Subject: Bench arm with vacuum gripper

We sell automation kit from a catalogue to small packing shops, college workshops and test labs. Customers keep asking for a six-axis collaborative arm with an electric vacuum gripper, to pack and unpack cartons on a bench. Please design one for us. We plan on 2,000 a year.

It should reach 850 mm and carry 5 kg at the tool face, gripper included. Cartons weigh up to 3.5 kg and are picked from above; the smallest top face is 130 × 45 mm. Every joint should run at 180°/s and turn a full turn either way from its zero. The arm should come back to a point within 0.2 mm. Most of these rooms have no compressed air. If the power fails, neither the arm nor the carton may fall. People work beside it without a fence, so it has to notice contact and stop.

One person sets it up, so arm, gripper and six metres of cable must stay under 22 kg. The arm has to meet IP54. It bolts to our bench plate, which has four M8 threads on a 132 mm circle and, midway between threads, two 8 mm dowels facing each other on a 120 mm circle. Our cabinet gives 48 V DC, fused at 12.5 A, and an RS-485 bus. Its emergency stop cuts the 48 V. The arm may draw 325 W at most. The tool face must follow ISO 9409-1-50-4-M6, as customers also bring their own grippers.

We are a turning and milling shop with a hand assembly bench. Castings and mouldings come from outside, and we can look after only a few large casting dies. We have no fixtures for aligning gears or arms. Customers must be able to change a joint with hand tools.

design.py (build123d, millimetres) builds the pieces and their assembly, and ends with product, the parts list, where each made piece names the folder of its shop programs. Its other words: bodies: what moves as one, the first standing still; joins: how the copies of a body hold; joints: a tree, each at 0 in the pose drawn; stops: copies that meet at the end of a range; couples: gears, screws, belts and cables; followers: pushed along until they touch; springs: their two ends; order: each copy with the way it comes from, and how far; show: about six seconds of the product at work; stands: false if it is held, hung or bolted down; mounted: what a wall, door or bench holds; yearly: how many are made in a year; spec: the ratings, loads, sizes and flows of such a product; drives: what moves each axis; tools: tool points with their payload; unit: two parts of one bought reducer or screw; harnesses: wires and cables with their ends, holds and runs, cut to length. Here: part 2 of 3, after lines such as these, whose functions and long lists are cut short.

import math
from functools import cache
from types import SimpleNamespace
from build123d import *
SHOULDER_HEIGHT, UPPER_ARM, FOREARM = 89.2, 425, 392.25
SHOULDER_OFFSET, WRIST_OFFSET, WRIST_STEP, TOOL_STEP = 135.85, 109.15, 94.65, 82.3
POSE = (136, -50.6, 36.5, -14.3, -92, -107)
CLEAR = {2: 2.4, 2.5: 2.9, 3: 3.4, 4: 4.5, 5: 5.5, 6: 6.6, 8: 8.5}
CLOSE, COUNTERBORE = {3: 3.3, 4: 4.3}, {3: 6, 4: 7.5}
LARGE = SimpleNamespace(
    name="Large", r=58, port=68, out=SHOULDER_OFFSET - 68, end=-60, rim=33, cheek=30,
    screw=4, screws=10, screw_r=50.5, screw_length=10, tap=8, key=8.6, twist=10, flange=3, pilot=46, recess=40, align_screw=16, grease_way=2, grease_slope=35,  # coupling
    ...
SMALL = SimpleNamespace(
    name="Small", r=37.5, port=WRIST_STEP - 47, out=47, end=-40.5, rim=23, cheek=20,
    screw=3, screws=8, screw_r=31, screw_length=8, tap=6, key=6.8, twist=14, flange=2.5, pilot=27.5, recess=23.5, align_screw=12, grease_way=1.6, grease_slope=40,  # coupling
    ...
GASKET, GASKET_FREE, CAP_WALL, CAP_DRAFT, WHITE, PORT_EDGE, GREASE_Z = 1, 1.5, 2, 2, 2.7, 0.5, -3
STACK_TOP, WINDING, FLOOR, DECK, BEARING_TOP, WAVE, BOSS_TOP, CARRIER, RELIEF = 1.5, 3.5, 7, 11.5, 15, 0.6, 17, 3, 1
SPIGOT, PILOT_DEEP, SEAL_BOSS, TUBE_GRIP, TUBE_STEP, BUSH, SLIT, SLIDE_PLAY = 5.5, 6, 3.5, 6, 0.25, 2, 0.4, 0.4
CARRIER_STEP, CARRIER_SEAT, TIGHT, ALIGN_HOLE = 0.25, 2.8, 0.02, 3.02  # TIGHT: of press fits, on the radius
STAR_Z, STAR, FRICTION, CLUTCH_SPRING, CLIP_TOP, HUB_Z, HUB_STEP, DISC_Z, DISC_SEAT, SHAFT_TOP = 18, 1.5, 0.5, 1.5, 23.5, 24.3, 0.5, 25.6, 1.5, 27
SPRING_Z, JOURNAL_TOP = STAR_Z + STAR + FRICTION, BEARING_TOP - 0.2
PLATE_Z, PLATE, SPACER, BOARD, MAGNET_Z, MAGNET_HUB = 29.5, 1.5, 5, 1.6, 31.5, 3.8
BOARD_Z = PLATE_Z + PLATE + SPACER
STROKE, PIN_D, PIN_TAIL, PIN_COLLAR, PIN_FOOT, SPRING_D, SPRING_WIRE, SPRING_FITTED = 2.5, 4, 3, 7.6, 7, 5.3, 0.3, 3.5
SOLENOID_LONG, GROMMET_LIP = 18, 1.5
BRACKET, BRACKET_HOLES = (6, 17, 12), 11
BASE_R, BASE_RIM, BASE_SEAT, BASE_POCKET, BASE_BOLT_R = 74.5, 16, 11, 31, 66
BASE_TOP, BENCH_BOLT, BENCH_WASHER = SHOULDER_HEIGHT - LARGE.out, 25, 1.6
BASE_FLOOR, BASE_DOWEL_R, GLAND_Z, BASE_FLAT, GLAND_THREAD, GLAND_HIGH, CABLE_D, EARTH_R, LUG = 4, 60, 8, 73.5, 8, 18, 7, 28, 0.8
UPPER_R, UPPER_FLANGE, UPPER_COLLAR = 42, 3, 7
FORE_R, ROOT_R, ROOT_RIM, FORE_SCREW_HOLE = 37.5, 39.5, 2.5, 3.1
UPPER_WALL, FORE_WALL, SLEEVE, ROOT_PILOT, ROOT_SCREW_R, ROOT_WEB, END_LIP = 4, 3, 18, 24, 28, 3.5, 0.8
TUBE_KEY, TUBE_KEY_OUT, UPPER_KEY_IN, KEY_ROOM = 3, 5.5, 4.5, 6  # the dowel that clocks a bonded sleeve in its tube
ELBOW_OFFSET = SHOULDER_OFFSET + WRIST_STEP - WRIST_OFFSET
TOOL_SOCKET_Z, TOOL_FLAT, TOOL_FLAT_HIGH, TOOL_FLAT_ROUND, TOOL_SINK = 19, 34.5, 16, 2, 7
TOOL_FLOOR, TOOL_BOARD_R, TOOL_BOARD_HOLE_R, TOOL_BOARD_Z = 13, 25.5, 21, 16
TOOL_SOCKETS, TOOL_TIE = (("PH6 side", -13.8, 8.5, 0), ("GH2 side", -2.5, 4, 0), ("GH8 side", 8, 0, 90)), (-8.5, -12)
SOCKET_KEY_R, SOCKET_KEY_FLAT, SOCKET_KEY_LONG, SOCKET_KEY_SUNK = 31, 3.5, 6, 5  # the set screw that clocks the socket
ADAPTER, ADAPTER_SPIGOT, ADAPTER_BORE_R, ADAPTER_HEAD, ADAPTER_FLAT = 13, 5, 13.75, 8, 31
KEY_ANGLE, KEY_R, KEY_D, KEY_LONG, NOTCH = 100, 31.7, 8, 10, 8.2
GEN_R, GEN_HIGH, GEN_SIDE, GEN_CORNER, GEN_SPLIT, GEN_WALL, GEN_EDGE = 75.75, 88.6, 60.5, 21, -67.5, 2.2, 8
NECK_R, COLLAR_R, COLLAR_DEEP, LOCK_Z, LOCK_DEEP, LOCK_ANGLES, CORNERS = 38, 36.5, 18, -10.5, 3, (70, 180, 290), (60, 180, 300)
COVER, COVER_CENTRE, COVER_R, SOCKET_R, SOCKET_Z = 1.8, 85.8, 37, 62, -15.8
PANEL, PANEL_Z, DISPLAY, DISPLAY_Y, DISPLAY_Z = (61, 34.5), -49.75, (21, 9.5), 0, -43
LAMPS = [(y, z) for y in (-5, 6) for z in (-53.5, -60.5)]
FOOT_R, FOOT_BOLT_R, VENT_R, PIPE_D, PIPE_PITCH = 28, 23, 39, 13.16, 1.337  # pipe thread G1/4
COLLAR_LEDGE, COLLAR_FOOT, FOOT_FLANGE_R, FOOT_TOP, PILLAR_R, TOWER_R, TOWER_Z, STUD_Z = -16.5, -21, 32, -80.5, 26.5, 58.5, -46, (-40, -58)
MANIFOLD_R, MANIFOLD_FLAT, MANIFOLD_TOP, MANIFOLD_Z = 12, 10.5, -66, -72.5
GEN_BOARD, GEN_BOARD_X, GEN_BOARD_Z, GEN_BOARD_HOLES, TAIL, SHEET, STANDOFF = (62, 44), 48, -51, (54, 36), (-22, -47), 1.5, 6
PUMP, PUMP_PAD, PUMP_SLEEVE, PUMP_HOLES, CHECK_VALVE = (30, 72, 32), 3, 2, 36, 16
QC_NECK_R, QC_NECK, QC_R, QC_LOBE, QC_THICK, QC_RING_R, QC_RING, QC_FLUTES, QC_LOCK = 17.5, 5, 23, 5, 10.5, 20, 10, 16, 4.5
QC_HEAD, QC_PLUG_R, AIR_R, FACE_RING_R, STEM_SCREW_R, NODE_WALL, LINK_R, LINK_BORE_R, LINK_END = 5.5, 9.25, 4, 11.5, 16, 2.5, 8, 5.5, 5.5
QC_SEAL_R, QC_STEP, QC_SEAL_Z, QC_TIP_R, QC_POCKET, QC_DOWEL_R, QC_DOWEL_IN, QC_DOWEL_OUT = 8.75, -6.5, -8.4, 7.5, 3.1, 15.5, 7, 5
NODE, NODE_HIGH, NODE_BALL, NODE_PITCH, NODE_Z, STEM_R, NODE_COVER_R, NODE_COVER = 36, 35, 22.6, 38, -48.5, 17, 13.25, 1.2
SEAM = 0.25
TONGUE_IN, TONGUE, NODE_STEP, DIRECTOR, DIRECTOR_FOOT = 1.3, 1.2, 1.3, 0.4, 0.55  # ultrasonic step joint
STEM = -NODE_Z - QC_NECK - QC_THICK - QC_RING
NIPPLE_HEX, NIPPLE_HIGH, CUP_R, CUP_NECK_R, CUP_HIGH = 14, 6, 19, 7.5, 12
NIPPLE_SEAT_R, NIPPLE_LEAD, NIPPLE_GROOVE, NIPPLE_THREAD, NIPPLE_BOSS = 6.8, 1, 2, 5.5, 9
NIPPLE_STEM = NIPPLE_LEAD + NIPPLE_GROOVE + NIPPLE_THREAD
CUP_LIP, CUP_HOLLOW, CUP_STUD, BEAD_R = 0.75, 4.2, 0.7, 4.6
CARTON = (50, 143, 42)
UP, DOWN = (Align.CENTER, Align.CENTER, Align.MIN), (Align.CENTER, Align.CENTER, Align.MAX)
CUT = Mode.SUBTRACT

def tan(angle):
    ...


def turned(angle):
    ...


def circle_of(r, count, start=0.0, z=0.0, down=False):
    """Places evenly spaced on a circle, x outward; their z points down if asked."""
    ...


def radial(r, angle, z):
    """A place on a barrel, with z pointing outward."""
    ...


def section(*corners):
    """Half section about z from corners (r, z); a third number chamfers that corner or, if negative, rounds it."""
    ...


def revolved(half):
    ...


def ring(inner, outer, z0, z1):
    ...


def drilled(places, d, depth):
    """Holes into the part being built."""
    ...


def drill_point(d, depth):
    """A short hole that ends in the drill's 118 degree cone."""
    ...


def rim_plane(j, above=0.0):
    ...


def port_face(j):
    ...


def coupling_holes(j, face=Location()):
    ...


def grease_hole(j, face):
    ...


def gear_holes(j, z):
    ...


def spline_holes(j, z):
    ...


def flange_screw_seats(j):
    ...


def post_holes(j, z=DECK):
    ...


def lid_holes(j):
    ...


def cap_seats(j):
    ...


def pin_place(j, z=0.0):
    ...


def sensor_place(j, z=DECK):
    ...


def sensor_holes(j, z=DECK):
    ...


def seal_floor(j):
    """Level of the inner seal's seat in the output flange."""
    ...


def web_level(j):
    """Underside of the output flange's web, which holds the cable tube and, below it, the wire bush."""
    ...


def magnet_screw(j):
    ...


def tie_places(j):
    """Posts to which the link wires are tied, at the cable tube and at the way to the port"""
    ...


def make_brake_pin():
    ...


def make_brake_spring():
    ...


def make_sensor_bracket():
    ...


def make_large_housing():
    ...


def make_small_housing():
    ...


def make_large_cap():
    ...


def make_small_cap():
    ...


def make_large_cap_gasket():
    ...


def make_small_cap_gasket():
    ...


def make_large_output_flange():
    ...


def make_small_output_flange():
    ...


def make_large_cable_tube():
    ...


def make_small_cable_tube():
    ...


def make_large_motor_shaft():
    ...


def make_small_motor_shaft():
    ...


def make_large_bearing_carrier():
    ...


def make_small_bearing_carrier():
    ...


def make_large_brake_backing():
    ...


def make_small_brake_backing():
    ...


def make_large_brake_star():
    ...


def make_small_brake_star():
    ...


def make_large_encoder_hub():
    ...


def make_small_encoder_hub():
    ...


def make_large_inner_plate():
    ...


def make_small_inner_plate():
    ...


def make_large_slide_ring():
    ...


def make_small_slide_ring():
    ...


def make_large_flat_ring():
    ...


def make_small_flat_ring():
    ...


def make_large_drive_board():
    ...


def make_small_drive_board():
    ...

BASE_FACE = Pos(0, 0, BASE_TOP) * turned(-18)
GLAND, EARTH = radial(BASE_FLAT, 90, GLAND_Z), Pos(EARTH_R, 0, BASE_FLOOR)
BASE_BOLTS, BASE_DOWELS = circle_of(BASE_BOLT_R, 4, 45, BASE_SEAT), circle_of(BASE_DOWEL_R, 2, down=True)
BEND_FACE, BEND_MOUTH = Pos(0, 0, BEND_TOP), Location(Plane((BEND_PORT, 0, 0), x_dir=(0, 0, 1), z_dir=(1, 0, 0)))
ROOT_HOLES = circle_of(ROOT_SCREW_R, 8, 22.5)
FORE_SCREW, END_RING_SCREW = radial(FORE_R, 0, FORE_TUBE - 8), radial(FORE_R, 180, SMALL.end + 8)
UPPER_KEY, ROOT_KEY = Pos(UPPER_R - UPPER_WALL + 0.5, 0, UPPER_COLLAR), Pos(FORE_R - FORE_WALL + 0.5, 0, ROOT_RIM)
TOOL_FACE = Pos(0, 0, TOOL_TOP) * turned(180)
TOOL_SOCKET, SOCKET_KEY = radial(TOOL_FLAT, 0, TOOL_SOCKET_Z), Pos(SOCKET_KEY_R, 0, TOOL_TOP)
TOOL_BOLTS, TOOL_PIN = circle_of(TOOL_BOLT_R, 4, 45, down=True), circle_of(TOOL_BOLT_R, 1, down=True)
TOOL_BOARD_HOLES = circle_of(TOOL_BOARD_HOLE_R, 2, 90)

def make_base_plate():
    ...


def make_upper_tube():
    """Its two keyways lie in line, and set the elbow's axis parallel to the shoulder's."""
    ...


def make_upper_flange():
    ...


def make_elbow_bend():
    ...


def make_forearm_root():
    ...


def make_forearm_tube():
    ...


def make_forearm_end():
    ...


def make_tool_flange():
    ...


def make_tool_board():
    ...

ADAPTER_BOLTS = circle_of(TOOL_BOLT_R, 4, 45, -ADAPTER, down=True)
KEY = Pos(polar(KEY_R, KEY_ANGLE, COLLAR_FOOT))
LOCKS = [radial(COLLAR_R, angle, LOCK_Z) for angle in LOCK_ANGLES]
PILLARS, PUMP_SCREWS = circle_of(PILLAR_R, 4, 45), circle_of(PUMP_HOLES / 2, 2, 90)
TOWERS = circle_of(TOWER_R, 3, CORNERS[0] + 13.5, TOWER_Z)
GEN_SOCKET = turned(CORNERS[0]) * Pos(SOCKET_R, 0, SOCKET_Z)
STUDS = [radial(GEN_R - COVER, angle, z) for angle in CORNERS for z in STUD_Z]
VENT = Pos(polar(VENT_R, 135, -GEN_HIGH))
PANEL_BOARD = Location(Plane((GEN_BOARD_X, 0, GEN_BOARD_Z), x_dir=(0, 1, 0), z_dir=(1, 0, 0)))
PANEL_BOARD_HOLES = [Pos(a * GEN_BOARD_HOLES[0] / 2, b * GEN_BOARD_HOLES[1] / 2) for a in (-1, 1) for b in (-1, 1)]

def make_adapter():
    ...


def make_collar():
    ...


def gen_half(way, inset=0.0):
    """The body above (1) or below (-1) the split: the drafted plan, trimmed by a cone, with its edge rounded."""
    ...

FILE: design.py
def corner_zone(grow=0.0):
    """Where the corner cover on +x lies."""
    r = COVER_R + grow
    return revolved(section((0, 0), (0, GEN_SPLIT - 30), (r + 30 * tan(1), GEN_SPLIT - 30), (r, GEN_SPLIT), (r - GEN_SPLIT * tan(1), 0))).moved(Pos(COVER_CENTRE, 0))


def recessed(way, inset):
    """A half body, set back under the three corner covers."""
    body, sunk, zone = gen_half(way, inset), gen_half(way, inset + COVER), corner_zone(inset)
    with BuildPart() as half:
        add(body)
        for angle in CORNERS:
            add(turned(angle) * zone - sunk, mode=CUT)
    return half.part


def panel_outline(x, less=0.0):
    with BuildSketch(Plane.YZ.offset(x)) as outline, Locations((0, PANEL_Z)):
        RectangleRounded(PANEL[0] - less, PANEL[1] - less, 1)
    return outline.sketch


def panel_windows(tail):
    with BuildSketch(Plane.YZ.offset(GEN_BOARD_X)) as windows:
        with Locations((DISPLAY_Y, DISPLAY_Z)):
            RectangleRounded(*DISPLAY, 0.8)
        with Locations(*LAMPS):
            Circle(1.55)
        if tail:
            with Locations(TAIL):
                Circle(4.5)
    return windows.sketch


def panel_cut():
    """The keypad's recess and the windows in it."""
    floor = gen_half(1, 0.6)
    with BuildPart() as cut:
        extrude(panel_outline(GEN_BOARD_X), 60)
        add(floor, mode=CUT)
        extrude(panel_windows(True), 20)
    return cut.part


def socket_pad(foot, top, high):
    """A level seat for the socket on the corner toward +x; foot and top are its widths."""
    with BuildPart() as pad:
        for z, wide in ((SOCKET_Z - high, foot), (SOCKET_Z, top)):
            with BuildSketch(Plane.XY.offset(z)):
                SlotCenterPoint((SOCKET_R - 12, 0), (SOCKET_R, 0), wide)
        loft(ruled=True)
    return pad.part


def socket_notch():
    return Pos(0, 0, 0.5) * socket_pad(16.1, 15.7, 11.5)


def upper_shell_outside():
    body, boss = recessed(1, 0), turned(CORNERS[0]) * socket_pad(15.8, 15.4, 11)
    with BuildPart() as outside:
        add(body)
        revolve(section((0, 0), (0, -16), (NECK_R + 9, -16), (NECK_R + 0.3, -12, -7), (NECK_R, 0, -0.8)))
        add(boss)
    return outside.part


def upper_shell_room():
    body = recessed(1, GEN_WALL)
    with BuildPart() as room:
        add(body)
        split(bisect_by=Plane.XY.offset(COLLAR_LEDGE), keep=Keep.BOTTOM)
        Cone(COLLAR_R + 0.4, COLLAR_R + 0.15, 20, align=DOWN)
        with Locations(*TOWERS):
            Cone(3, 3.3, 30, align=UP, mode=CUT)
            Cone(1.15, 0.95, 22, align=UP)
        with Locations(GEN_SOCKET):
            Cone(7.6, 7.9, 14, align=DOWN, mode=CUT)
            Cone(5.4, 5.1, 15, align=DOWN)
    return room.part


def make_upper_shell():
    outside, room, panel = upper_shell_outside(), upper_shell_room(), panel_cut()
    with BuildPart() as piece:
        add(outside)
        add(room, mode=CUT)
        add(panel, mode=CUT)
        drilled([place * Pos(0, 0, 8) for place in LOCKS], 5.2, 9)
        drilled([place * Pos(0, 0, 1) for place in STUDS], 4, 5)
        drilled([GEN_SOCKET], 12, 15)  # M12 x 1
    return piece.part


def screw_shafts():
    """Wells under the corner covers"""
    well = revolved(section((0, 0), (1.6, 0), (1.6, -2.5), (3, -2.5), (3.5, -47.5), (0, -47.5)))
    return [place * well for place in TOWERS]


def lower_shell_room():
    body = recessed(-1, GEN_WALL)
    with BuildPart() as room:
        add(body)
        with Locations((0, 0, -GEN_HIGH)):
            Cylinder(FOOT_R + 0.2, 5, align=UP)
        with Locations(VENT):
            Cylinder(5.5, 5, align=UP)
    return room.part


def screw_towers():
    floor = gen_half(-1, COVER + 1)
    with BuildPart() as towers:
        with Locations(*TOWERS):
            Cone(5.2, 4.7, 45, align=DOWN)
        add(Pos(0, 0, GEN_SPLIT - 1) * Solid.make_cylinder(90, 40, -Plane.XY) - floor, mode=CUT)
    return towers.part


def make_lower_shell():
    outside, room, towers, shafts = recessed(-1, 0), lower_shell_room(), screw_towers(), screw_shafts()
    with BuildPart() as piece:
        add(outside)
        add(room, mode=CUT)
        add(towers)
        add(shafts, mode=CUT)
    return piece.part


def corner_first(inset=0.0):
    """Both halves of the body, with a corner toward +x."""
    return [turned(180) * gen_half(way, inset) for way in (1, -1)]


def cover_outside(socket):
    halves, pad = corner_first(), socket_pad(22, 19, 9)
    with BuildPart() as outside:
        add(halves)
        if socket:
            add(pad)
    return outside.part


def cover_room():
    """The shell's recess, less two mushroom studs that snap through its wall"""
    halves = corner_first(COVER)
    stud = revolved(section((0, 1), (0, -5), (1.5, -5), (2.4, -3.3), (2.4, -2.9), (1.9, -2.9), (1.9, 1)))
    with BuildPart() as room:
        add(halves)
        with Locations(*[radial(GEN_R - COVER, 0, z) for z in STUD_Z]):
            add(stud, mode=CUT)
    return room.part


def corner_cover(socket):
    outside, room, zone, notch = cover_outside(socket), cover_room(), corner_zone(-0.15), socket_notch()
    with BuildPart() as piece:
        add(outside)
        add(zone, mode=Mode.INTERSECT)
        add(room, mode=CUT)
        if socket:
            add(notch, mode=CUT)
    return piece.part


def make_corner_cover():
    return corner_cover(False)


def make_socket_cover():
    return corner_cover(True)


def make_board_bracket():
    """Lies under the four pillars; its two arms carry the board"""
    back, top, wide = GEN_BOARD_X - STANDOFF, GEN_BOARD_Z + GEN_BOARD[1] / 2 + 1, GEN_BOARD_HOLES[0]
    with BuildPart() as piece:
        extrude(section((-24, FOOT_TOP), (back + SHEET, FOOT_TOP, -2 * SHEET), (back + SHEET, top), (back, top), (back, FOOT_TOP + SHEET, -SHEET), (-24, FOOT_TOP + SHEET)), wide / 2 + 5, both=True)
        with Locations((back, 0, FOOT_TOP)):
            Box(24, wide - 10, 80, align=UP, mode=CUT)
        drilled([Pos(0, 0, FOOT_TOP + SHEET)], 2 * MANIFOLD_R + 1, SHEET)
        drilled([Pos(0, 0, FOOT_TOP + SHEET) * place for place in PILLARS], CLEAR[3], SHEET)
        drilled([PANEL_BOARD * place for place in PANEL_BOARD_HOLES], 4.2, STANDOFF)
    return piece.part


def make_generator_board():
    with BuildPart() as piece:
        with BuildSketch():
            RectangleRounded(*GEN_BOARD, 2)
            with Locations(*PANEL_BOARD_HOLES):
                Circle(1.6, mode=CUT)
            with Locations((TAIL[0], TAIL[1] - GEN_BOARD_Z)):
                Circle(4.5, mode=CUT)
        extrude(amount=BOARD)
    return piece.part


def make_pump_pad():
    """Damps the pump, whose screws clamp two sleeves in its holes"""
    with BuildPart() as piece:
        with BuildSketch():
            RectangleRounded(PUMP[0] - 2, PUMP_HOLES + 14, 3)
            with Locations(*PUMP_SCREWS):
                Circle(3.1, mode=CUT)
        extrude(amount=PUMP_PAD)
    return piece.part


# ================================================================ Gripper

QC_FOOT = -QC_NECK - QC_THICK
QC_BOLTS = circle_of(FOOT_BOLT_R, 4, 0, QC_FOOT, down=True)
QC_SCREW, QC_LOCK_HOLE = radial(QC_RING_R, 0, -QC_LOCK), radial(QC_PLUG_R, 0, QC_FOOT - QC_LOCK)
QC_POINT = QC_PLUG_R - QC_TIP_R + 1.14 * tan(31)  # the screw's tip seats in the drill's cone
QC_DOWEL = circle_of(QC_DOWEL_R, 1, 180, QC_FOOT, down=True)
STEM_SCREWS = circle_of(STEM_SCREW_R, 4, 45)
FLUTES = circle_of(QC_RING_R + 1.3, QC_FLUTES, 180 / QC_FLUTES)


def change_flange_section():
    """The plug steps down to its O-ring 15 x 1.5, which so passes the lock screw's hole without touching it."""
    r, plug, nose, step, seal, end = FOOT_BOLT_R + QC_LOBE + 0.5, QC_PLUG_R - 0.04, QC_SEAL_R - 0.06, QC_FOOT + QC_STEP, QC_FOOT + QC_SEAL_Z, QC_FOOT - QC_RING + 0.1
    return section((AIR_R, 0, 0.3), (QC_NECK_R, 0, 0.3), (QC_NECK_R, -QC_NECK), (r, -QC_NECK), (r, QC_FOOT), (plug, QC_FOOT), (plug, step + 0.1), (nose, step - 0.6),
                   (nose, seal + 0.9), (7.5, seal + 0.9), (7.5, seal - 0.9), (nose, seal - 0.9), (nose, end, 0.2), (AIR_R, end, 0.3))


def change_flange_outline():
    with BuildSketch() as outline:
        Circle(QC_R)
        with PolarLocations(FOOT_BOLT_R, 4):
            Circle(QC_LOBE)
        fillet([v for v in outline.vertices() if abs(Vector(v).length - QC_R) < 0.01], 5.5)
    return outline.sketch


def make_change_flange():
    pocket = QC_LOCK_HOLE * drill_point(QC_POCKET, QC_POINT)
    with BuildPart() as piece:
        revolve(change_flange_section())
        extrude(change_flange_outline(), -40, mode=Mode.INTERSECT)
        drilled(QC_BOLTS, CLEAR[4], QC_THICK)
        drilled(QC_BOLTS, COUNTERBORE[4], QC_HEAD)
        drilled(QC_DOWEL, 4, QC_DOWEL_IN)  # the dowel clocks the gripper and carries the wrist's torque
        drilled(QC_DOWEL, 3.8, QC_DOWEL_IN + 0.6)
        add(pocket, mode=CUT)
        add(ring(FACE_RING_R - 1, FACE_RING_R + 1, -1.15, 0), mode=CUT)  # O-ring 21 x 1.5
    return piece.part


def change_ring_section():
    return section((QC_SEAL_R, -QC_RING), (QC_RING_R, -QC_RING, 0.4), (QC_RING_R, 0, 0.4), (QC_PLUG_R, 0, 0.8), (QC_PLUG_R, QC_STEP), (QC_SEAL_R, QC_STEP - 1.2))


def make_change_ring():
    with BuildPart() as piece:
        revolve(change_ring_section())
        drilled(FLUTES, 4, QC_RING)
        drilled(STEM_SCREWS, 2.4, QC_RING)
        drilled(STEM_SCREWS, 4.6, 4)
        drilled([QC_SCREW * Pos(0, 0, 1)], 3, 13)
        drilled([Pos(-QC_DOWEL_R, 0)], 4.04, QC_RING)  # reamed to slip on the dowel
        add(ring(FACE_RING_R - 1, FACE_RING_R + 1, -QC_RING, 1.15 - QC_RING), mode=CUT)  # O-ring 21 x 1.5
    return piece.part


def node_half(wall):
    """Half a drafted cube whose corners a ball rounds off."""
    with BuildPart() as half:
        with BuildSketch():
            Rectangle(NODE - 2 * wall, NODE - 2 * wall)
        extrude(amount=NODE_HIGH / 2 - wall, taper=1)
        Sphere(NODE_BALL - wall, mode=Mode.INTERSECT)
    return half.part


def node_outline(inset, z):
    with BuildSketch(Plane.XY.offset(z)) as outline:
        Rectangle(NODE - 2 * inset, NODE - 2 * inset)
        Circle(NODE_BALL - inset, mode=Mode.INTERSECT)
    return outline.sketch


def node_step(inset, z0, z1):
    """The step that locates the halves; they are welded on its floor"""
    with BuildPart() as step:
        extrude(node_outline(inset, z0), z1 - z0)
    return step.part


def energy_director():
    """A 60 degree ridge along the tongue. The halves close by 0.3 as it melts, and it fills the 0.1 under the tongue;
    it runs out into the ports, where the cement of link or cover shuts the seam's ends"""
    middle = (TONGUE_IN + NODE_WALL) / 2
    with BuildPart() as ridge:
        for side, mode in ((-1, Mode.ADD), (1, CUT)):
            loft([node_outline(middle + side * (DIRECTOR_FOOT / 2 - high * tan(30)), -TONGUE - high) for high in (0, DIRECTOR)], ruled=True, mode=mode)
    return ridge.part


def nipple_seat():
    """Bore for the nipple's O-ring 11 x 1.5, behind a 20 degree lead-in whose mouth is wider than the ring (ISO 3601-2)"""
    r, mouth = NIPPLE_SEAT_R + 0.02, NODE_HIGH / 2
    floor = mouth - NIPPLE_LEAD - NIPPLE_GROOVE + 0.1
    return section((0, floor), (r - 0.04, floor), (r, mouth - NIPPLE_LEAD, -0.5), (r + NIPPLE_LEAD * tan(20), mouth), (0, mouth))


def node_outside(stem=False, dimples=False, nipple=False):
    body, tongue, ridge = node_half(0), node_step(TONGUE_IN, -TONGUE, SEAM), energy_director()
    with BuildPart() as outside:
        add(body)
        if not dimples:  # the outer lands stay apart, so that the weld takes all the force
            split(bisect_by=Plane.XY.offset(SEAM))
            add([tongue, ridge])
        if stem:
            with Locations((0, 0, STEM)):
                Cone(STEM_R + 0.25, STEM_R, 14, align=DOWN)
                with Locations(*STEM_SCREWS):
                    Cone(3.85, 3.6, 14, align=DOWN)
                    Cone(0.75, 0.85, 11, align=DOWN, mode=CUT)
        if dimples:
            with Locations(*circle_of(16, 2, 45, 14.5)):
                Cone(3, 3.2, 5, align=UP, mode=CUT)
        if nipple:
            revolve(nipple_seat(), mode=CUT)
    return outside.part


def node_room(stem=False, dimples=False, nipple=False):
    body, step = node_half(NODE_WALL), node_step(TONGUE_IN - 0.05, 0, NODE_STEP) if dimples else node_step(NODE_WALL, -TONGUE, 0)
    with BuildPart() as room:
        add([body, step])
        with Locations(*[radial(0, angle, 0) for angle in range(0, 360, 90)]):  # each port takes a link or a cover
            Cylinder(LINK_R, NODE, align=UP)
        if stem:
            Cone(STEM_R - 2.2, STEM_R - NODE_WALL, STEM - NODE_WALL, align=UP)
            Cylinder(6, STEM, align=UP)
            with Locations((0, 0, STEM)), Locations(*STEM_SCREWS):
                Cone(2.4, 2.6, 12.5, align=DOWN, mode=CUT)
        if dimples:
            with Locations(*circle_of(16, 2, 45, 12.7)):
                Cone(4.7, 4.9, 5, align=UP, mode=CUT)
        if nipple:
            with Locations((0, 0, NODE_HIGH / 2)):
                Cone(8.8, 9, NIPPLE_BOSS, align=DOWN, mode=CUT)
                Cone(5.7, 5.5, NIPPLE_BOSS + 1, align=DOWN)
    return room.part


NODE_TOP, NODE_BOTTOM, STEM_TOP, STEM_BOTTOM = {}, dict(dimples=True, nipple=True), dict(stem=True), dict(dimples=True)


def node(kind):
    outside, room = node_outside(**kind), node_room(**kind)
    with BuildPart() as piece:
        add(outside)
        add(room, mode=CUT)
        if kind.get("nipple"):
            drilled([Pos(0, 0, NODE_HIGH / 2)], PIPE_D, NIPPLE_BOSS + 1)  # G1/4
    return piece.part


def make_node_top():
    return node(NODE_TOP)


def make_node_bottom():
    return node(NODE_BOTTOM)


def make_stem_top():
    return node(STEM_TOP)


def make_stem_bottom():
    return node(STEM_BOTTOM)


def node_link_section():
    """The walls of two nodes close in its grooves."""
    collar, neck = (NODE_PITCH - NODE) / 2, LINK_R - 0.05
    inside = collar + NODE_WALL + 0.3
    half = [(12.5, collar - 0.25), (neck, collar), (neck, inside), (LINK_R + 1.5, inside + 0.1), (LINK_R + 1.5, LINK_END - 0.25)]
    return section(*half, (LINK_BORE_R + 0.2, LINK_END), (LINK_BORE_R, -LINK_END), *[(r, -z) for r, z in reversed(half)])


def make_node_link():
    return revolved(node_link_section())


def make_node_cover():
    """Closes a port that has no link; z = 0 on the node's side."""
    neck = LINK_R - 0.05
    relief = [(neck, 0.3, -0.5), (neck + 0.7, 0.3), (neck + 1.6, 0)]  # it sinks the neck's root radius clear of the port's edge
    return revolved(section((0, 0), (neck - 1.1, 0, -0.5), (neck - 1, -NODE_WALL), (neck - 0.05, -NODE_WALL), *relief,
                            (NODE_COVER_R, 0), (NODE_COVER_R - 0.1, NODE_COVER, -0.3), (0, NODE_COVER)))


def nipple_section():
    """G1/4 above the hexagon, and a collar that pushes the O-ring past the node's lead-in; below, a bead with a 20 degree lead that stretches the cup's neck by a fifth."""
    r, foot = NIPPLE_HEX / math.sqrt(3) + 0.2, -NIPPLE_HIGH
    stem, neck = PIPE_D / 2, NIPPLE_LEAD + NIPPLE_GROOVE
    return section((2, NIPPLE_STEM), (stem, NIPPLE_STEM, 0.9), (stem, neck), (5.6, neck), (5.6, NIPPLE_LEAD), (stem, NIPPLE_LEAD), (stem, 0),
                   (r, 0), (r, foot), (3.9, foot), (3.9, foot - 3), (BEAD_R, foot - 3), (BEAD_R, foot - 3.4), (3.6, foot - 6), (2, foot - 6))


def nipple_outline():
    with BuildSketch() as outline:
        RegularPolygon(NIPPLE_HEX / 2, 6, major_radius=False)
        fillet(outline.vertices(), 1)
    return outline.sketch


def make_nipple():
    with BuildPart() as piece:
        revolve(nipple_section())
        extrude(nipple_outline(), 20, both=True, mode=Mode.INTERSECT)
    return piece.part


def cup_outside():
    """z = 0 on the lip."""
    return revolved(section((0, 0), (CUP_R, 0), (CUP_R - 0.05, CUP_LIP), (15.5, 3.2, -6), (CUP_NECK_R + 0.2, 5, -2.5), (CUP_NECK_R, CUP_HIGH, -0.6), (0, CUP_HIGH)))


def cup_room():
    """Six studs keep the work off the bore when the bell is sucked flat"""
    with BuildPart() as room:
        revolve(section((0, 0), (CUP_R, 0), (15.3, 2.4, -5), (8, 3.65), (6, CUP_HOLLOW), (2, CUP_HOLLOW), (2, CUP_HIGH - 6), (3.55, CUP_HIGH - 6),
                        (BEAD_R - 0.05, CUP_HIGH - 3.4), (BEAD_R - 0.05, CUP_HIGH - 3), (3.8, CUP_HIGH - 3), (3.8, CUP_HIGH - 0.6), (4.3, CUP_HIGH), (0, CUP_HIGH)))
        with Locations(*circle_of(4.5, 6, 0, CUP_HOLLOW)):
            Cone(0.8, 1, CUP_STUD, align=DOWN, mode=CUT)
    return room.part


def make_suction_cup():
    """Polyurethane, 65 Shore A, drawn as moulded. The bell thins from 1.3 to a lip of 0.6, and its 3.5 of stroke take up a tilted or bowed carton."""
    outside, room = cup_outside(), cup_room()
    with BuildPart() as piece:
        add(outside)
        add(room, mode=CUT)
    return piece.part


# ================================================================ Bought parts

def hexagon(flats, z0, z1, mode=Mode.ADD):
    with BuildSketch(Plane.XY.offset(z0)) as outline:
        RegularPolygon(flats / 2, 6, major_radius=False, rotation=30)
    extrude(outline.sketch, z1 - z0, mode=mode)


def shank(d, length):
    return (0, -length), (d / 2, -length, 0.12 * d), (d / 2, 0)


@cache
def socket_screw(d, length):
    """ISO 4762"""
    head, key = {2.5: (4.5, 2), 3: (5.5, 2.5), 4: (7, 3), 6: (10, 5), 8: (13, 6)}[d]
    with BuildPart() as piece:
        revolve(section(*shank(d, length), (head / 2, 0), (head / 2, d, 0.1 * d), (0, d)))
        hexagon(key, 0.45 * d, d, CUT)
    return piece.part


@cache
def button_screw(length):
    """ISO 7380, M3"""
    with BuildPart() as piece:
        revolve(section(*shank(3, length), (2.85, 0), (2.85, 0.4), (1.9, 1.65, -1.2), (0, 1.65)))
        hexagon(2, 0.6, 1.65, CUT)
    return piece.part


def sunk_screw(length):
    """ISO 10642, M3"""
    with BuildPart() as piece:
        revolve(section(*shank(3, length)[:2], (1.5, -1.86), (3.36, 0), (0, 0)))
        hexagon(2, -1.3, 0, CUT)
    return piece.part


def set_screw(d, length):
    """ISO 4026"""
    with BuildPart() as piece:
        revolve(section(*shank(d, length), (0, 0)))
        hexagon(d / 2, -0.39 * length, 0, CUT)
    return piece.part


def tapping_screw(d, length):
    with BuildPart() as piece:
        revolve(section((0, -length), (0.1 * d, -length), (d / 2, 0.8 * d - length), (d / 2, 0), (0.95 * d, 0), (0.95 * d, 0.83 * d, -0.35 * d), (0, 0.83 * d)))
        hexagon(0.7 * d, 0.4 * d, d, CUT)
    return piece.part


def coupling_screw(j):
    """ISO 4017"""
    flats, head = {3: (5.5, 2), 4: (7, 2.8)}[j.screw]
    with BuildPart() as piece:
        revolve(section(*shank(j.screw, j.screw_length), (0, 0)))
        hexagon(flats, 0, head)
    return piece.part


def coupling_washer(j):
    """ISO 7092"""
    return ring(j.screw / 2 + 0.1, j.screw, 0, 0.5)


@cache
def post(length, stud, flats=5):
    """Hexagon spacer with an M3 stud below and an M3 thread above."""
    with BuildPart() as piece:
        revolve(section(*shank(3, stud), (0, 0)))
        hexagon(flats, 0, length)
        drilled([Pos(0, 0, length)], 3, 6)
    return piece.part


def make_tie_post():
    return revolved(section((0, -3.2), (0.6, -3.2), (1.3, -BOARD - 0.05), (0.95, -BOARD - 0.05), (0.95, 0), (1.75, 0), (1.75, 1), (1.25, 1), (1.25, 15), (1.75, 15), (1.75, 16, 0.3), (0, 16)))


def gear_ring(j):
    """Outer ring of the crossed roller bearing, with the hat-shaped flexspline."""
    bore, hat, race = j.spline_r + 0.2, j.spline_bore - 0.2, j.gear_back - 8
    with BuildPart() as piece:
        revolve(section((bore, j.gear_ring), (j.gear_r - 0.01, j.gear_ring), (j.gear_r - 0.01, j.gear_back, 0.4), (hat - 0.5, j.gear_back), (hat - 0.5, j.gear_face + 3), (hat, j.gear_face + 3),
                        (hat, j.gear_back - 0.6), (bore, j.gear_back - 0.6), (bore, race + 3), (bore + 3, race), (bore, race - 3)))
        drilled(gear_holes(j, j.gear_ring), CLEAR[j.screw], 30)
    return piece.part


def gear_output(j):
    """Rigid toothed ring, with the bearing's inner ring."""
    race = j.gear_back - 8
    with BuildPart() as piece:
        revolve(section((j.spline_bore, j.gear_face, 0.4), (j.spline_r, j.gear_face), (j.spline_r, race - 3), (j.spline_r + 3, race), (j.spline_r, race + 3), (j.spline_r, j.gear_back - 1.5), (j.spline_bore, j.gear_back - 1.5)))
        drilled(spline_holes(j, j.gear_face), j.screw, 9)
    return piece.part


def wave_generator(j):
    foot, rim = j.gear_face + 4, j.spline_bore - 0.8
    return revolved(section((j.nose_r, foot), (rim, foot), (rim, foot + 0.75 * j.cam), (j.nose_r + 4, foot + 0.75 * j.cam), (j.nose_r + 4, foot + j.cam), (j.nose_r, foot + j.cam, 0.3)))


def stator(j):
    bore, r, foot = j.rotor_r + 0.5, j.stator_r - 0.04, STACK_TOP - j.stack
    return revolved(section((bore, foot), (bore + 1, foot), (bore + 1, foot - WINDING, -1), (r - 1.5, foot - WINDING, -1), (r - 1.5, foot), (r, foot), (r, STACK_TOP),
                            (r - 1.5, STACK_TOP), (r - 1.5, STACK_TOP + WINDING, -1), (bore + 1, STACK_TOP + WINDING, -1), (bore + 1, STACK_TOP), (bore, STACK_TOP)))


def rotor(j):
    return revolved(section((j.seat_r, STACK_TOP - j.stack), (j.rotor_r, STACK_TOP - j.stack), (j.rotor_r, STACK_TOP), (j.seat_r, STACK_TOP, 0.3)))


def raceway(j, play):
    bore, outer, wide = j.bearing
    r = bore + 0.3 * (outer - bore) + play
    return (r, 0), (r, 0.25 * wide), (r + 0.3 * wide, wide / 2), (r, 0.75 * wide), (r, wide)


def bearing_inner(j):
    """With the row of balls."""
    bore, _, wide = j.bearing
    return revolved(section((bore, 0, 0.3), *raceway(j, 0), (bore, wide, 0.3)))


def bearing_outer(j):
    _, outer, wide = j.bearing
    return revolved(section((outer, 0, 0.3), *raceway(j, 0.06), (outer, wide, 0.3)))


def bearing_places(j):
    return [Pos(0, 0, z - j.bearing[2]) for z in (j.gear_back + CARRIER, BEARING_TOP)]


def lip_seal(bore, outer, wide):
    """z = 0 on its back; the lip points to the grease, toward -z."""
    return revolved(section((outer, -wide), (outer, 0, 0.3), (bore + 0.8, 0), (bore + 0.03, 1 - wide), (bore + 1, 0.5 - wide), (bore + 1.6, -1), (outer - 1, -1), (outer - 1, -wide)))


def shaft_seal_z(j):
    return j.gear_back + CARRIER - j.bearing[2] - 1


def shaft_seal(j):
    return Pos(0, 0, shaft_seal_z(j)) * lip_seal(j.bearing[0], j.seal_r, 4)


def inner_seal(j):
    """Keeps the gear's grease out of the hollow shaft, and so from brake and code disc."""
    return Pos(0, 0, seal_floor(j)) * Rot(180, 0, 0) * lip_seal(j.inner_seal[0] - 0.03, *j.inner_seal[1:])


def magnet_ring(j):
    """On a hub that clamps to the cable tube; z = 0 on the tube's shoulder."""
    r = j.tube[1]
    with BuildPart() as piece:
        revolve(section((r + 0.03, -MAGNET_HUB), (r + 4, -MAGNET_HUB), (r + 4, 0), (r + 6, 0), (r + 6, 2.5), (r - TUBE_STEP, 2.5), (r - TUBE_STEP, 0), (r + 0.03, 0)))
        drilled([Pos(0, 0, -MAGNET_Z) * magnet_screw(j)], 2.5, 5)
    return piece.part


def circlip(j):
    """DIN 471, against the upper flank of its groove."""
    groove, thick = j.clip
    with BuildPart() as piece:
        with BuildSketch(Plane.XY.offset(CLIP_TOP)):
            with Locations((-0.5, 0)):
                Circle(groove + 2 * thick)
            for side in (-1, 1):
                with Locations((groove + 1.6, 2.2 * side)):
                    Circle(1.8)
                    Circle(0.85, mode=CUT)
            Circle(groove, mode=CUT)
            with Locations((groove, 0)):
                Rectangle(10, 1.2, mode=CUT)
        extrude(amount=-thick)
    return piece.part


def brake_shim(j):
    """Chosen in steps of 0.1, before the encoder hub goes on, so that the star slips at 2 N m (0.3 in the wrist): twice what the stretched arm
    and its payload put on it. Both sizes reckon with a friction of 0.185; a step changes the torque by 6 % (8 % in the wrist)."""
    return ring(j.nose_r + 0.05, j.clutch_r, SPRING_Z + CLUTCH_SPRING, CLIP_TOP - j.clip[1])


def wire_grommet(j):
    """Split, so that it goes into the board after the plugs have passed. It stands still with the ties and keeps the wires off the turning tube's mouth."""
    seat, lip, top = j.tube[0], j.tube[0] + GROMMET_LIP, BOARD + 1.2
    return revolved(section((j.guide_r, -1.2, -1), (lip, -1.2, -0.6), (lip, 0), (seat, 0), (seat, BOARD), (lip, BOARD), (lip, top, -0.6), (j.guide_r, top, -1)))


def wire_bush(j):
    """The wires glide on it where they turn out of the cable tube. It has the tube's bore, so the plugs pass it; z = 0 under the flange's web."""
    bore, seat = j.tube[0], j.tube[0] + 1 + TIGHT
    return revolved(section((bore, -1, -1.5), (bore + 3, -1), (bore + 3, 0), (seat, 0), (seat, BUSH, 0.3), (bore, BUSH, -0.3)))


def make_solenoid():
    """z = 0 on its shoulder, with an M6 x 0.75 nose below."""
    top = SOLENOID_LONG
    return revolved(section((1.55, -5), (3, -5), (3, 0), (6, 0), (6, top, 0.5), (1.3, top), (1.3, top - 1.5), (3.1, top - 1.5), (3.1, 3), (1.55, 3)))


def make_solenoid_plunger():
    """Its tail is the button that frees the brake by hand."""
    back, tail = SOLENOID_LONG - 1.5 - STROKE, SOLENOID_LONG + 1
    return revolved(section((0, 0), (1.45, 0), (1.45, 3), (3, 3), (3, back), (1.2, back), (1.2, tail), (0, tail)))

def make_solenoid_nut():
    with BuildPart() as piece:
        hexagon(10, 0, 3)
        drilled([Pos(0, 0, 3)], 6, 3)
    return piece.part


def make_encoder_head():
    """Its arm reaches in 1 above the code disc."""
    with BuildPart() as piece:
        Box(*BRACKET[:2], 2, align=UP)
        extrude(section((3, 0), (3, 5), (-11, 5), (-11, 3.6), (-3, 3.6), (-3, 0)), 3, both=True)
        drilled([Pos(0, side * BRACKET_HOLES / 2, 2) for side in (-1, 1)], 2.7, 2)
    return piece.part


def panel_socket(d, thread, flange, high):
    """Round connector with eight pins: a fine thread behind its flange, the coupling thread in front."""
    with BuildPart() as piece:
        revolve(section(*shank(d, thread), (flange / 2, 0), (flange / 2, 1.5), (d / 2, 1.5), (d / 2, high, 0.4), (d / 2 - 1, high), (d / 2 - 1, 3), (0, 3)))
        with Locations(Pos(0, 0, 3), *circle_of(d / 4, 7, 0, 3)):
            Cylinder(d / 25, high - 4, align=UP)
        with Locations((1 - d / 2, 0, 3)):  # the key
            Cylinder(d / 16, high - 3.5, align=UP)
    return piece.part


def make_tool_socket():
    """Screwed home in sealant and turned back until its flat faces the set screw, which so fixes the key and the way the angled plug points."""
    body = panel_socket(8, 6, 10, 8)
    with BuildPart() as piece:
        add(body)
        with Locations((-SOCKET_KEY_FLAT - 1, 0, -1)):
            Box(2, 8, 5, align=DOWN, mode=CUT)
    return piece.part


def make_cable_gland():
    """M12 x 1.5; z = 0 on its seat."""
    with BuildPart() as piece:
        revolve(section(*shank(12, GLAND_THREAD), (6, GLAND_HIGH, -2), (0, GLAND_HIGH)))
        hexagon(14, 0, 3)
        hexagon(14, 7, GLAND_HIGH - 3)
        drilled([Pos(0, 0, GLAND_HIGH)], CABLE_D, GLAND_HIGH + GLAND_THREAD)
    return piece.part


def make_angled_plug():
    """M8; z = 0 on the socket's flange, the cable leaves toward -y."""
    with BuildPart() as piece:
        revolve(section((4, 0), (4.9, 0, 0.4), (4.9, 7), (4.4, 7), (4.4, 8), (5, 8), (5, 20, -3.5), (0, 20), (0, 7), (4, 7)))
        drilled(circle_of(5.05, 20, z=7), 0.9, 7)  # the nut's knurl
        with Locations(Pos(0, 0, 14.5) * Rot(90, 0, 0)):
            Cone(4.6, 4.1, 21, align=UP)
            with Locations((0, 0, 21)):
                Cylinder(4.5, 2, align=UP)
    return piece.part


def make_straight_plug():
    """M12; z = 0 on the socket's flange."""
    with BuildPart() as piece:
        revolve(section((6, 0), (7.4, 0, 0.4), (7.4, 8, 1.2), (5.4, 9), (4.7, 12), (4.7, 20), (5.2, 20.5), (5.2, 22, -0.8), (0, 22), (0, 6.5), (6, 6.5)))
        hexagon(13, 0, 22, Mode.INTERSECT)
    return piece.part


def make_keypad():
    """Membrane with three embossed keys."""
    front, back, keys = gen_half(1, 0.2), gen_half(1, 0.6), gen_half(1, -0.3)
    with BuildPart() as domes:
        with BuildSketch(Plane.YZ.offset(GEN_BOARD_X)):
            with Locations((-22, -59.5)):
                Circle(3.8)
            for z, angle in ((-50, 90), (-59.5, -90)):
                with Locations((23, z)):
                    RegularPolygon(5.5, 3, rotation=angle)
            fillet([v for v in vertices() if v.X > 0], 0.8)
        extrude(amount=20)
        add(keys, mode=Mode.INTERSECT)
    with BuildPart() as piece:
        extrude(panel_outline(GEN_BOARD_X, 0.5), 20)
        add(front, mode=Mode.INTERSECT)
        add(domes.part)
        add(back, mode=CUT)
        extrude(panel_windows(False), 20, mode=CUT)
    return piece.part


def make_display_window():
    with BuildPart() as piece:
        with BuildSketch(Plane.YZ):
            RectangleRounded(DISPLAY[0] - 0.1, DISPLAY[1] - 0.1, 0.8)
        extrude(amount=-1.8)
    return piece.part


def make_pump():
    """z = 0 on its mounting face; the diaphragm head lies toward +y, the motor toward -y."""
    wide, long, high = PUMP
    with BuildPart() as piece:
        Box(wide, PUMP_HOLES + 12, high, align=DOWN)
        fillet(piece.edges().filter_by(Axis.Y), 3)
        with Locations(Pos(0, 0, -high / 2) * Rot(90, 0, 0)):
            Cylinder(13, long - PUMP_HOLES / 2 - 6, align=UP)
        with Locations(*[Pos(x, PUMP_HOLES / 2 + 6, -8) * Rot(-90, 0, 0) for x in (0, -10)]):  # inlet and exhaust
            Cylinder(2, 4, align=UP)
        drilled(PUMP_SCREWS, 3, 7)
    return piece.part


def manifold_unit(r, long):
    """Screws into an M5 port."""
    with BuildPart() as piece:
        revolve(section(*shank(5, 4), (3.5, 0), (3.5, 3), (r, 3), (r, long, 0.4), (0, long)))
        hexagon(8, 0, 3)
    return piece.part


def make_check_valve():
    """Between manifold and pump hose; it keeps the vacuum in the cups when the pump stops. Drawn open."""
    body = manifold_unit(4, CHECK_VALVE - 5)
    with BuildPart() as piece:
        add(body)
        Cylinder(2, CHECK_VALVE, align=UP)
        drilled([Pos(0, 0, CHECK_VALVE)], 2.5, CHECK_VALVE + 4)
    return piece.part


def sieve(r, thick):
    with BuildPart() as piece:
        Cylinder(r, thick, align=UP)
        drilled([Pos(0, 0, thick), *circle_of(3, 6, 0, thick)], 2, thick)
    return piece.part


def make_silencer():
    """Its rim lies on the shell, and its barb springs out behind the wall."""
    rim, barb = sieve(6.5, 0.8), GEN_WALL + 0.1
    with BuildPart() as piece:
        revolve(section((4.6, 0), (5.45, 0), (5.45, barb), (5.9, barb), (5.1, barb + 1.8), (4.6, barb + 1.8)))
        with PolarLocations(0, 2, angular_range=180):
            Box(14, 1.5, 5, align=UP, mode=CUT)
        add(Pos(0, 0, -0.8) * rim)
    return piece.part


def pin(d, length):
    return revolved(section((0, 0), (d / 2, 0, 0.3), (d / 2, length, 0.3), (0, length)))


def o_ring(bore):
    with BuildPart() as piece:
        Torus(bore / 2 + 0.75, 0.75)
    return piece.part


def make_carton():
    """Folding box with a tucked flap at each end."""
    with BuildPart() as piece:
        Box(*CARTON, align=DOWN)
        fillet(piece.edges().filter_by(Axis.Y), 0.8)
        with Locations(*[(0, side * CARTON[1] / 2, -1.2) for side in (-1, 1)]):
            Box(CARTON[0] - 3, 3, 0.8, mode=CUT)
    return piece.part


# ================================================================ Places

def port_toward(angle):
    """From a small module to the next one, whose port takes its output."""
    return Pos(0, 0, -WRIST_STEP) * turned(angle) * Location(Plane((0, 0, 0), x_dir=(0, 0, 1), z_dir=(1, 0, 0)))


FLIP = Rot(180, 0, 0)
BENCH = Pos(0, 0, BENCH_BOLT - BASE_SEAT - BENCH_WASHER)  # the mounting face; the bolts reach down from it to z = 0
J1 = BENCH * Pos(0, 0, SHOULDER_HEIGHT) * turned(POSE[0])
J2 = J1 * Location(Plane((SHOULDER_OFFSET, 0, 0), x_dir=(0, -1, 0), z_dir=(1, 0, 0))) * turned(POSE[1])
J3 = J2 * Pos(UPPER_ARM, 0, 0) * turned(180)
BEND = J3 * Pos(0, 0, -ELBOW_OFFSET) * turned(POSE[2])
J4 = BEND * Pos(FOREARM, 0, 0) * Rot(0, 180, 0)
J5 = J4 * port_toward(POSE[3])
J6 = J5 * port_toward(POSE[4])
TOOL = J6 * Pos(0, 0, -TOOL_STEP) * turned(POSE[5])
GEN = TOOL * Pos(0, 0, COLLAR_DEEP - ADAPTER)
GRIP = GEN * Pos(0, 0, -GEN_HIGH)
JOINTS, SIZES = (J1, J2, J3, J4, J5, J6), (LARGE,) * 3 + (SMALL,) * 3
PORTS = [joint * port_face(j) for joint, j in zip(JOINTS, SIZES)]
SEATS = (BENCH * BASE_FACE, PORTS[0], BEND * BEND_FACE, PORTS[4], PORTS[5], TOOL * TOOL_FACE, PORTS[3])  # what each output, and last the forearm, is screwed to
ROOT = BEND * BEND_MOUTH
FORE = ROOT * Pos(0, 0, ROOT_RIM)
RING = GRIP * Pos(0, 0, QC_FOOT)
CENTRE_NODE = GRIP * Pos(0, 0, NODE_Z)
NODES = [CENTRE_NODE * turned(angle) * Pos(0, -NODE_PITCH) for angle in (0, 180)]
NODE_COVERS = [node * radial(NODE / 2, angle, 0) for node, angles in ((CENTRE_NODE, (0, 180)), *[(node, (0, 180, 270)) for node in NODES]) for angle in angles]
CUP_Z = -NODE_HIGH / 2 - NIPPLE_HIGH - CUP_HIGH
PUMP_PLACE = GEN * Pos(0, 0, COLLAR_FOOT - PUMP_SLEEVE)


def in_joints(j, piece, *places):
    """Copies in the three modules of one size."""
    return [joint * place * piece for joint, size in zip(JOINTS, SIZES) if size is j for place in places or [Location()]]


def in_all(piece, places):
    """Copies in all six modules; places gives them for a size."""
    return [joint * place * piece for joint, j in zip(JOINTS, SIZES) for place in places(j)]


def on_outputs(j, piece, *places):
    return [seat * Pos(0, 0, j.out) * place * piece for seat, size in zip(SEATS, SIZES) if size is j for place in places or [Location()]]


def on_seats(j, piece, *places):
    return [seat * place * piece for seat, size in zip(SEATS, SIZES + (SMALL,)) if size is j for place in places or [Location()]]


MAGNET_SCREWS = [seat * Pos(0, 0, j.out) * magnet_screw(j) for seat, j in zip(SEATS, SIZES)]
TIE_POSTS = [joint * Pos(*place, BOARD_Z + BOARD) for joint, j in zip(JOINTS, SIZES) for place in tie_places(j)] + [TOOL * Pos(*TOOL_TIE, TOOL_BOARD_Z + BOARD)]
GREASE_PORTS = [grease_hole(j, seat) for seat, j in zip(SEATS, SIZES + (SMALL,))]

if __name__ == "__main__":
    assembly = Compound(children=[
        BENCH * make_base_plate(),  # Base plate-1
        BENCH * GLAND * make_cable_gland(),  # Cable gland-1
        BENCH * EARTH * Pos(0, 0, LUG) * button_screw(4),  # Earth screw-1
        *[BENCH * place * ring(4.2, 7.5, 0, BENCH_WASHER) for place in BASE_BOLTS],  # Bench washer
        *[BENCH * place * Pos(0, 0, BENCH_WASHER) * socket_screw(8, BENCH_BOLT) for place in BASE_BOLTS],  # Bench bolt
        *in_joints(LARGE, make_large_housing()),  # Large housing
        *in_joints(LARGE, make_large_cap()),  # Large cap
        *in_joints(LARGE, make_large_cap_gasket(), rim_plane(LARGE, (GASKET - GASKET_FREE) / 2).location),  # Large cap gasket
        *in_joints(LARGE, stator(LARGE)),  # Large stator
        *in_joints(LARGE, rotor(LARGE)),  # Large rotor
        *in_joints(LARGE, make_large_motor_shaft()),  # Large motor shaft
        *in_joints(LARGE, bearing_inner(LARGE), *bearing_places(LARGE)),  # Large bearing inner ring
        *in_joints(LARGE, bearing_outer(LARGE), *bearing_places(LARGE)),  # Large bearing outer ring
        *in_joints(LARGE, ring(LARGE.bearing[1] - 2, LARGE.bearing[1] - 0.2, 0, WAVE), Pos(0, 0, BEARING_TOP)),  # Large preload washer
        *in_joints(LARGE, make_large_bearing_carrier()),  # Large bearing carrier
        *in_joints(LARGE, shaft_seal(LARGE)),  # Large shaft seal
        *in_joints(LARGE, gear_ring(LARGE)),  # Large flexspline
        *in_joints(LARGE, wave_generator(LARGE)),  # Large wave generator
        *on_outputs(LARGE, gear_output(LARGE)),  # Large circular spline
        *in_joints(LARGE, socket_screw(LARGE.screw, LARGE.gear_screw_length), *gear_holes(LARGE, LARGE.gear_ring)),  # Large gear screw
        *on_outputs(LARGE, make_large_output_flange()),  # Large output flange
        *on_outputs(LARGE, socket_screw(LARGE.screw, LARGE.spline_screw_length), *flange_screw_seats(LARGE)),  # Large flange screw
        *on_outputs(LARGE, make_large_cable_tube()),  # Large cable tube
        *on_outputs(LARGE, wire_bush(LARGE), Pos(0, 0, web_level(LARGE))),  # Large wire bush
        *on_outputs(LARGE, inner_seal(LARGE)),  # Large inner seal
        *on_outputs(LARGE, magnet_ring(LARGE), Pos(0, 0, MAGNET_Z)),  # Large magnet ring
        *in_joints(LARGE, make_large_brake_backing()),  # Large brake backing
        *in_joints(LARGE, ring(LARGE.nose_r + 0.05, LARGE.clutch_r, 0, FRICTION), Pos(0, 0, STAR_Z - FRICTION), Pos(0, 0, STAR_Z + STAR)),  # Large friction washer
        *in_joints(LARGE, make_large_brake_star(), Pos(0, 0, STAR_Z)),  # Large brake star
        *in_joints(LARGE, ring(LARGE.nose_r + 0.3, LARGE.clutch_r, 0, CLUTCH_SPRING), Pos(0, 0, SPRING_Z)),  # Large brake wave washer
        *in_joints(LARGE, brake_shim(LARGE)),  # Large brake shim
        *in_joints(LARGE, circlip(LARGE)),  # Large circlip
        *in_joints(LARGE, make_large_encoder_hub()),  # Large encoder hub
        *in_joints(LARGE, ring(LARGE.nose_r + DISC_SEAT, LARGE.pin_r - 6, 0, 0.5), Pos(0, 0, DISC_Z)),  # Large code disc
        *in_joints(LARGE, make_large_inner_plate(), Pos(0, 0, PLATE_Z)),  # Large inner plate
        *in_joints(LARGE, make_large_drive_board(), Pos(0, 0, BOARD_Z)),  # Large drive board
        *in_joints(LARGE, wire_grommet(LARGE), Pos(0, 0, BOARD_Z)),  # Large grommet
        *on_seats(LARGE, coupling_washer(LARGE), *coupling_holes(LARGE, Pos(0, 0, LARGE.flange))),  # Large coupling washer
        *on_seats(LARGE, coupling_screw(LARGE), *coupling_holes(LARGE, Pos(0, 0, LARGE.flange + 0.5))),  # Large coupling screw
        *on_seats(LARGE, make_large_slide_ring(), turned(120)),  # Large slide ring
        *on_seats(LARGE, make_large_flat_ring()),  # Large flat ring
        *in_joints(SMALL, make_small_housing()),  # Small housing
        *in_joints(SMALL, make_small_cap()),  # Small cap
        *in_joints(SMALL, make_small_cap_gasket(), rim_plane(SMALL, (GASKET - GASKET_FREE) / 2).location),  # Small cap gasket
        *in_joints(SMALL, stator(SMALL)),  # Small stator
        *in_joints(SMALL, rotor(SMALL)),  # Small rotor
        *in_joints(SMALL, make_small_motor_shaft()),  # Small motor shaft
        *in_joints(SMALL, bearing_inner(SMALL), *bearing_places(SMALL)),  # Small bearing inner ring
        *in_joints(SMALL, bearing_outer(SMALL), *bearing_places(SMALL)),  # Small bearing outer ring
        *in_joints(SMALL, ring(SMALL.bearing[1] - 2, SMALL.bearing[1] - 0.2, 0, WAVE), Pos(0, 0, BEARING_TOP)),  # Small preload washer
        *in_joints(SMALL, make_small_bearing_carrier()),  # Small bearing carrier
        *in_joints(SMALL, shaft_seal(SMALL)),  # Small shaft seal
        *in_joints(SMALL, gear_ring(SMALL)),  # Small flexspline
        *in_joints(SMALL, wave_generator(SMALL)),  # Small wave generator
        *on_outputs(SMALL, gear_output(SMALL)),  # Small circular spline
        *in_joints(SMALL, socket_screw(SMALL.screw, SMALL.gear_screw_length), *gear_holes(SMALL, SMALL.gear_ring)),  # Small gear screw
        *on_outputs(SMALL, make_small_output_flange()),  # Small output flange
        *on_outputs(SMALL, socket_screw(SMALL.screw, SMALL.spline_screw_length), *flange_screw_seats(SMALL)),  # Small flange screw
        *on_outputs(SMALL, make_small_cable_tube()),  # Small cable tube
        *on_outputs(SMALL, wire_bush(SMALL), Pos(0, 0, web_level(SMALL))),  # Small wire bush
        *on_outputs(SMALL, inner_seal(SMALL)),  # Small inner seal
        *on_outputs(SMALL, magnet_ring(SMALL), Pos(0, 0, MAGNET_Z)),  # Small magnet ring
        *in_joints(SMALL, make_small_brake_backing()),  # Small brake backing
        *in_joints(SMALL, ring(SMALL.nose_r + 0.05, SMALL.clutch_r, 0, FRICTION), Pos(0, 0, STAR_Z - FRICTION), Pos(0, 0, STAR_Z + STAR)),  # Small friction washer
        *in_joints(SMALL, make_small_brake_star(), Pos(0, 0, STAR_Z)),  # Small brake star
        *in_joints(SMALL, ring(SMALL.nose_r + 0.3, SMALL.clutch_r, 0, CLUTCH_SPRING), Pos(0, 0, SPRING_Z)),  # Small brake wave washer
        *in_joints(SMALL, brake_shim(SMALL)),  # Small brake shim
        *in_joints(SMALL, circlip(SMALL)),  # Small circlip
        *in_joints(SMALL, make_small_encoder_hub()),  # Small encoder hub
        *in_joints(SMALL, ring(SMALL.nose_r + DISC_SEAT, SMALL.pin_r - 6, 0, 0.5), Pos(0, 0, DISC_Z)),  # Small code disc
        *in_joints(SMALL, make_small_inner_plate(), Pos(0, 0, PLATE_Z)),  # Small inner plate
        *in_joints(SMALL, make_small_drive_board(), Pos(0, 0, BOARD_Z)),  # Small drive board
        *in_joints(SMALL, wire_grommet(SMALL), Pos(0, 0, BOARD_Z)),  # Small grommet
        *on_seats(SMALL, coupling_washer(SMALL), *coupling_holes(SMALL, Pos(0, 0, SMALL.flange))),  # Small coupling washer
        *on_seats(SMALL, coupling_screw(SMALL), *coupling_holes(SMALL, Pos(0, 0, SMALL.flange + 0.5))),  # Small coupling screw
        *on_seats(SMALL, make_small_slide_ring()),  # Small slide ring
        *on_seats(SMALL, make_small_flat_ring()),  # Small flat ring
        *in_all(make_brake_pin(), lambda j: [pin_place(j)]),  # Brake pin
        *in_all(make_brake_spring(), lambda j: [pin_place(j, DECK)]),  # Brake spring
        *in_all(make_solenoid(), lambda j: [pin_place(j, PLATE_Z + PLATE)]),  # Solenoid
        *in_all(make_solenoid_plunger(), lambda j: [pin_place(j, PLATE_Z + PLATE)]),  # Solenoid plunger
        *in_all(make_solenoid_nut(), lambda j: [pin_place(j, PLATE_Z - 3)]),  # Solenoid nut
        *[place * set_screw(2.5, 4) for place in MAGNET_SCREWS],  # Magnet screw
        *in_all(make_sensor_bracket(), lambda j: [sensor_place(j)]),  # Sensor bracket
        *in_all(make_encoder_head(), lambda j: [sensor_place(j, DECK + BRACKET[2])]),  # Encoder head
        *in_all(socket_screw(2.5, 18), lambda j: sensor_holes(j, DECK + BRACKET[2] + 2)),  # Sensor screw
        *in_all(post(PLATE_Z - DECK, 4.5), post_holes),  # Plate post
        *in_all(ring(1.6, 3, 0, SPACER), lambda j: post_holes(j, PLATE_Z + PLATE)),  # Board spacer
        *in_all(button_screw(12), lambda j: post_holes(j, BOARD_Z + BOARD)),  # Board screw
        *[place * mount for mount in [make_tie_post()] for place in TIE_POSTS],  # Tie post
        *in_joints(LARGE, post(LARGE.lids[0][2], 5), lid_holes(LARGE)[0]),  # Large short lid post
        *in_joints(LARGE, post(LARGE.lids[1][2], 5), *lid_holes(LARGE)[1:]),  # Large long lid post
        *in_joints(SMALL, post(SMALL.lids[0][2], 5), *lid_holes(SMALL)[::2]),  # Small short lid post
        *in_joints(SMALL, post(SMALL.lids[1][2], 5), lid_holes(SMALL)[1]),  # Small long lid post
        *in_all(button_screw(6), cap_seats),  # Cap screw
        *[grease_hole(LARGE, port) * set_screw(3, 3) for port in PORTS[1:3]],  # Grease plug
        *[GREASE_PORTS[i] * button_screw(LARGE.align_screw) for i in (0, 2)],  # Large alignment screw
        GREASE_PORTS[1] * set_screw(3, LARGE.align_screw),  # Large alignment set screw-1
        GREASE_PORTS[5] * button_screw(SMALL.align_screw),  # Small alignment screw-1
        *[GREASE_PORTS[i] * set_screw(3, SMALL.align_screw) for i in (3, 4, 6)],  # Small alignment set screw
        *[port * flange for flange in [make_upper_flange()] for port in PORTS[1:3]],  # Upper flange
        *[port * UPPER_KEY * Pos(0, 0, -UPPER_KEY_IN) * pin(TUBE_KEY, UPPER_KEY_IN + TUBE_KEY_OUT) for port in PORTS[1:3]],  # Upper key
        PORTS[1] * Pos(0, 0, UPPER_COLLAR) * make_upper_tube(),  # Upper tube-1
        *[place * socket_screw(4, 10) for port in PORTS[1:3] for place in coupling_holes(LARGE, port * Pos(0, 0, UPPER_FLANGE))],  # Upper arm screw
        BEND * make_elbow_bend(),  # Elbow bend-1
        ROOT * make_forearm_root(),  # Forearm root-1
        ROOT * ROOT_KEY * Pos(0, 0, -ROOT_RIM) * pin(TUBE_KEY, ROOT_RIM + TUBE_KEY_OUT),  # Root key-1
        *[ROOT * Pos(0, 0, ROOT_WEB) * place * socket_screw(4, 10) for place in ROOT_HOLES],  # Root screw
        FORE * make_forearm_tube(),  # Forearm tube-1
        PORTS[3] * Pos(0, 0, SMALL.out) * make_forearm_end(),  # Forearm end-1
        FORE * FORE_SCREW * Pos(0, 0, -0.2) * set_screw(3, 6),  # Forearm screw-1
        TOOL * make_tool_flange(),  # Tool flange-1
        TOOL * TOOL_SOCKET * make_tool_socket(),  # Tool socket-1
        TOOL * Pos(SOCKET_KEY_R, 0, TOOL_SOCKET_Z + SOCKET_KEY_FLAT + SOCKET_KEY_LONG) * set_screw(3, SOCKET_KEY_LONG),  # Socket screw-1
        TOOL * Pos(0, 0, TOOL_BOARD_Z) * make_tool_board(),  # Tool board-1
        *[TOOL * place * ring(1.35, 2.5, TOOL_FLOOR, TOOL_BOARD_Z) for place in TOOL_BOARD_HOLES],  # Tool board spacer
        *[TOOL * Pos(0, 0, TOOL_BOARD_Z + BOARD) * place * socket_screw(2.5, 8) for place in TOOL_BOARD_HOLES],  # Tool board screw
        TOOL * TOOL_PIN[0] * Pos(0, 0, -6) * pin(6, 12),  # Tool dowel-1
        TOOL * make_adapter(),  # Adapter-1
        *[TOOL * place * Pos(0, 0, -ADAPTER_HEAD) * socket_screw(6, 12) for place in ADAPTER_BOLTS],  # Adapter screw
        TOOL * TOOL_SOCKET * Pos(0, 0, 1.5) * make_angled_plug(),  # Angled plug-1
        GEN * GEN_SOCKET * Pos(0, 0, 1.5) * make_straight_plug(),  # Straight plug-1
        GEN * GEN_SOCKET * panel_socket(12, 14, 15, 7.5),  # Generator socket-1
        GEN * make_collar(),  # Collar-1
        GEN * KEY * pin(KEY_D, KEY_LONG),  # Collar key-1
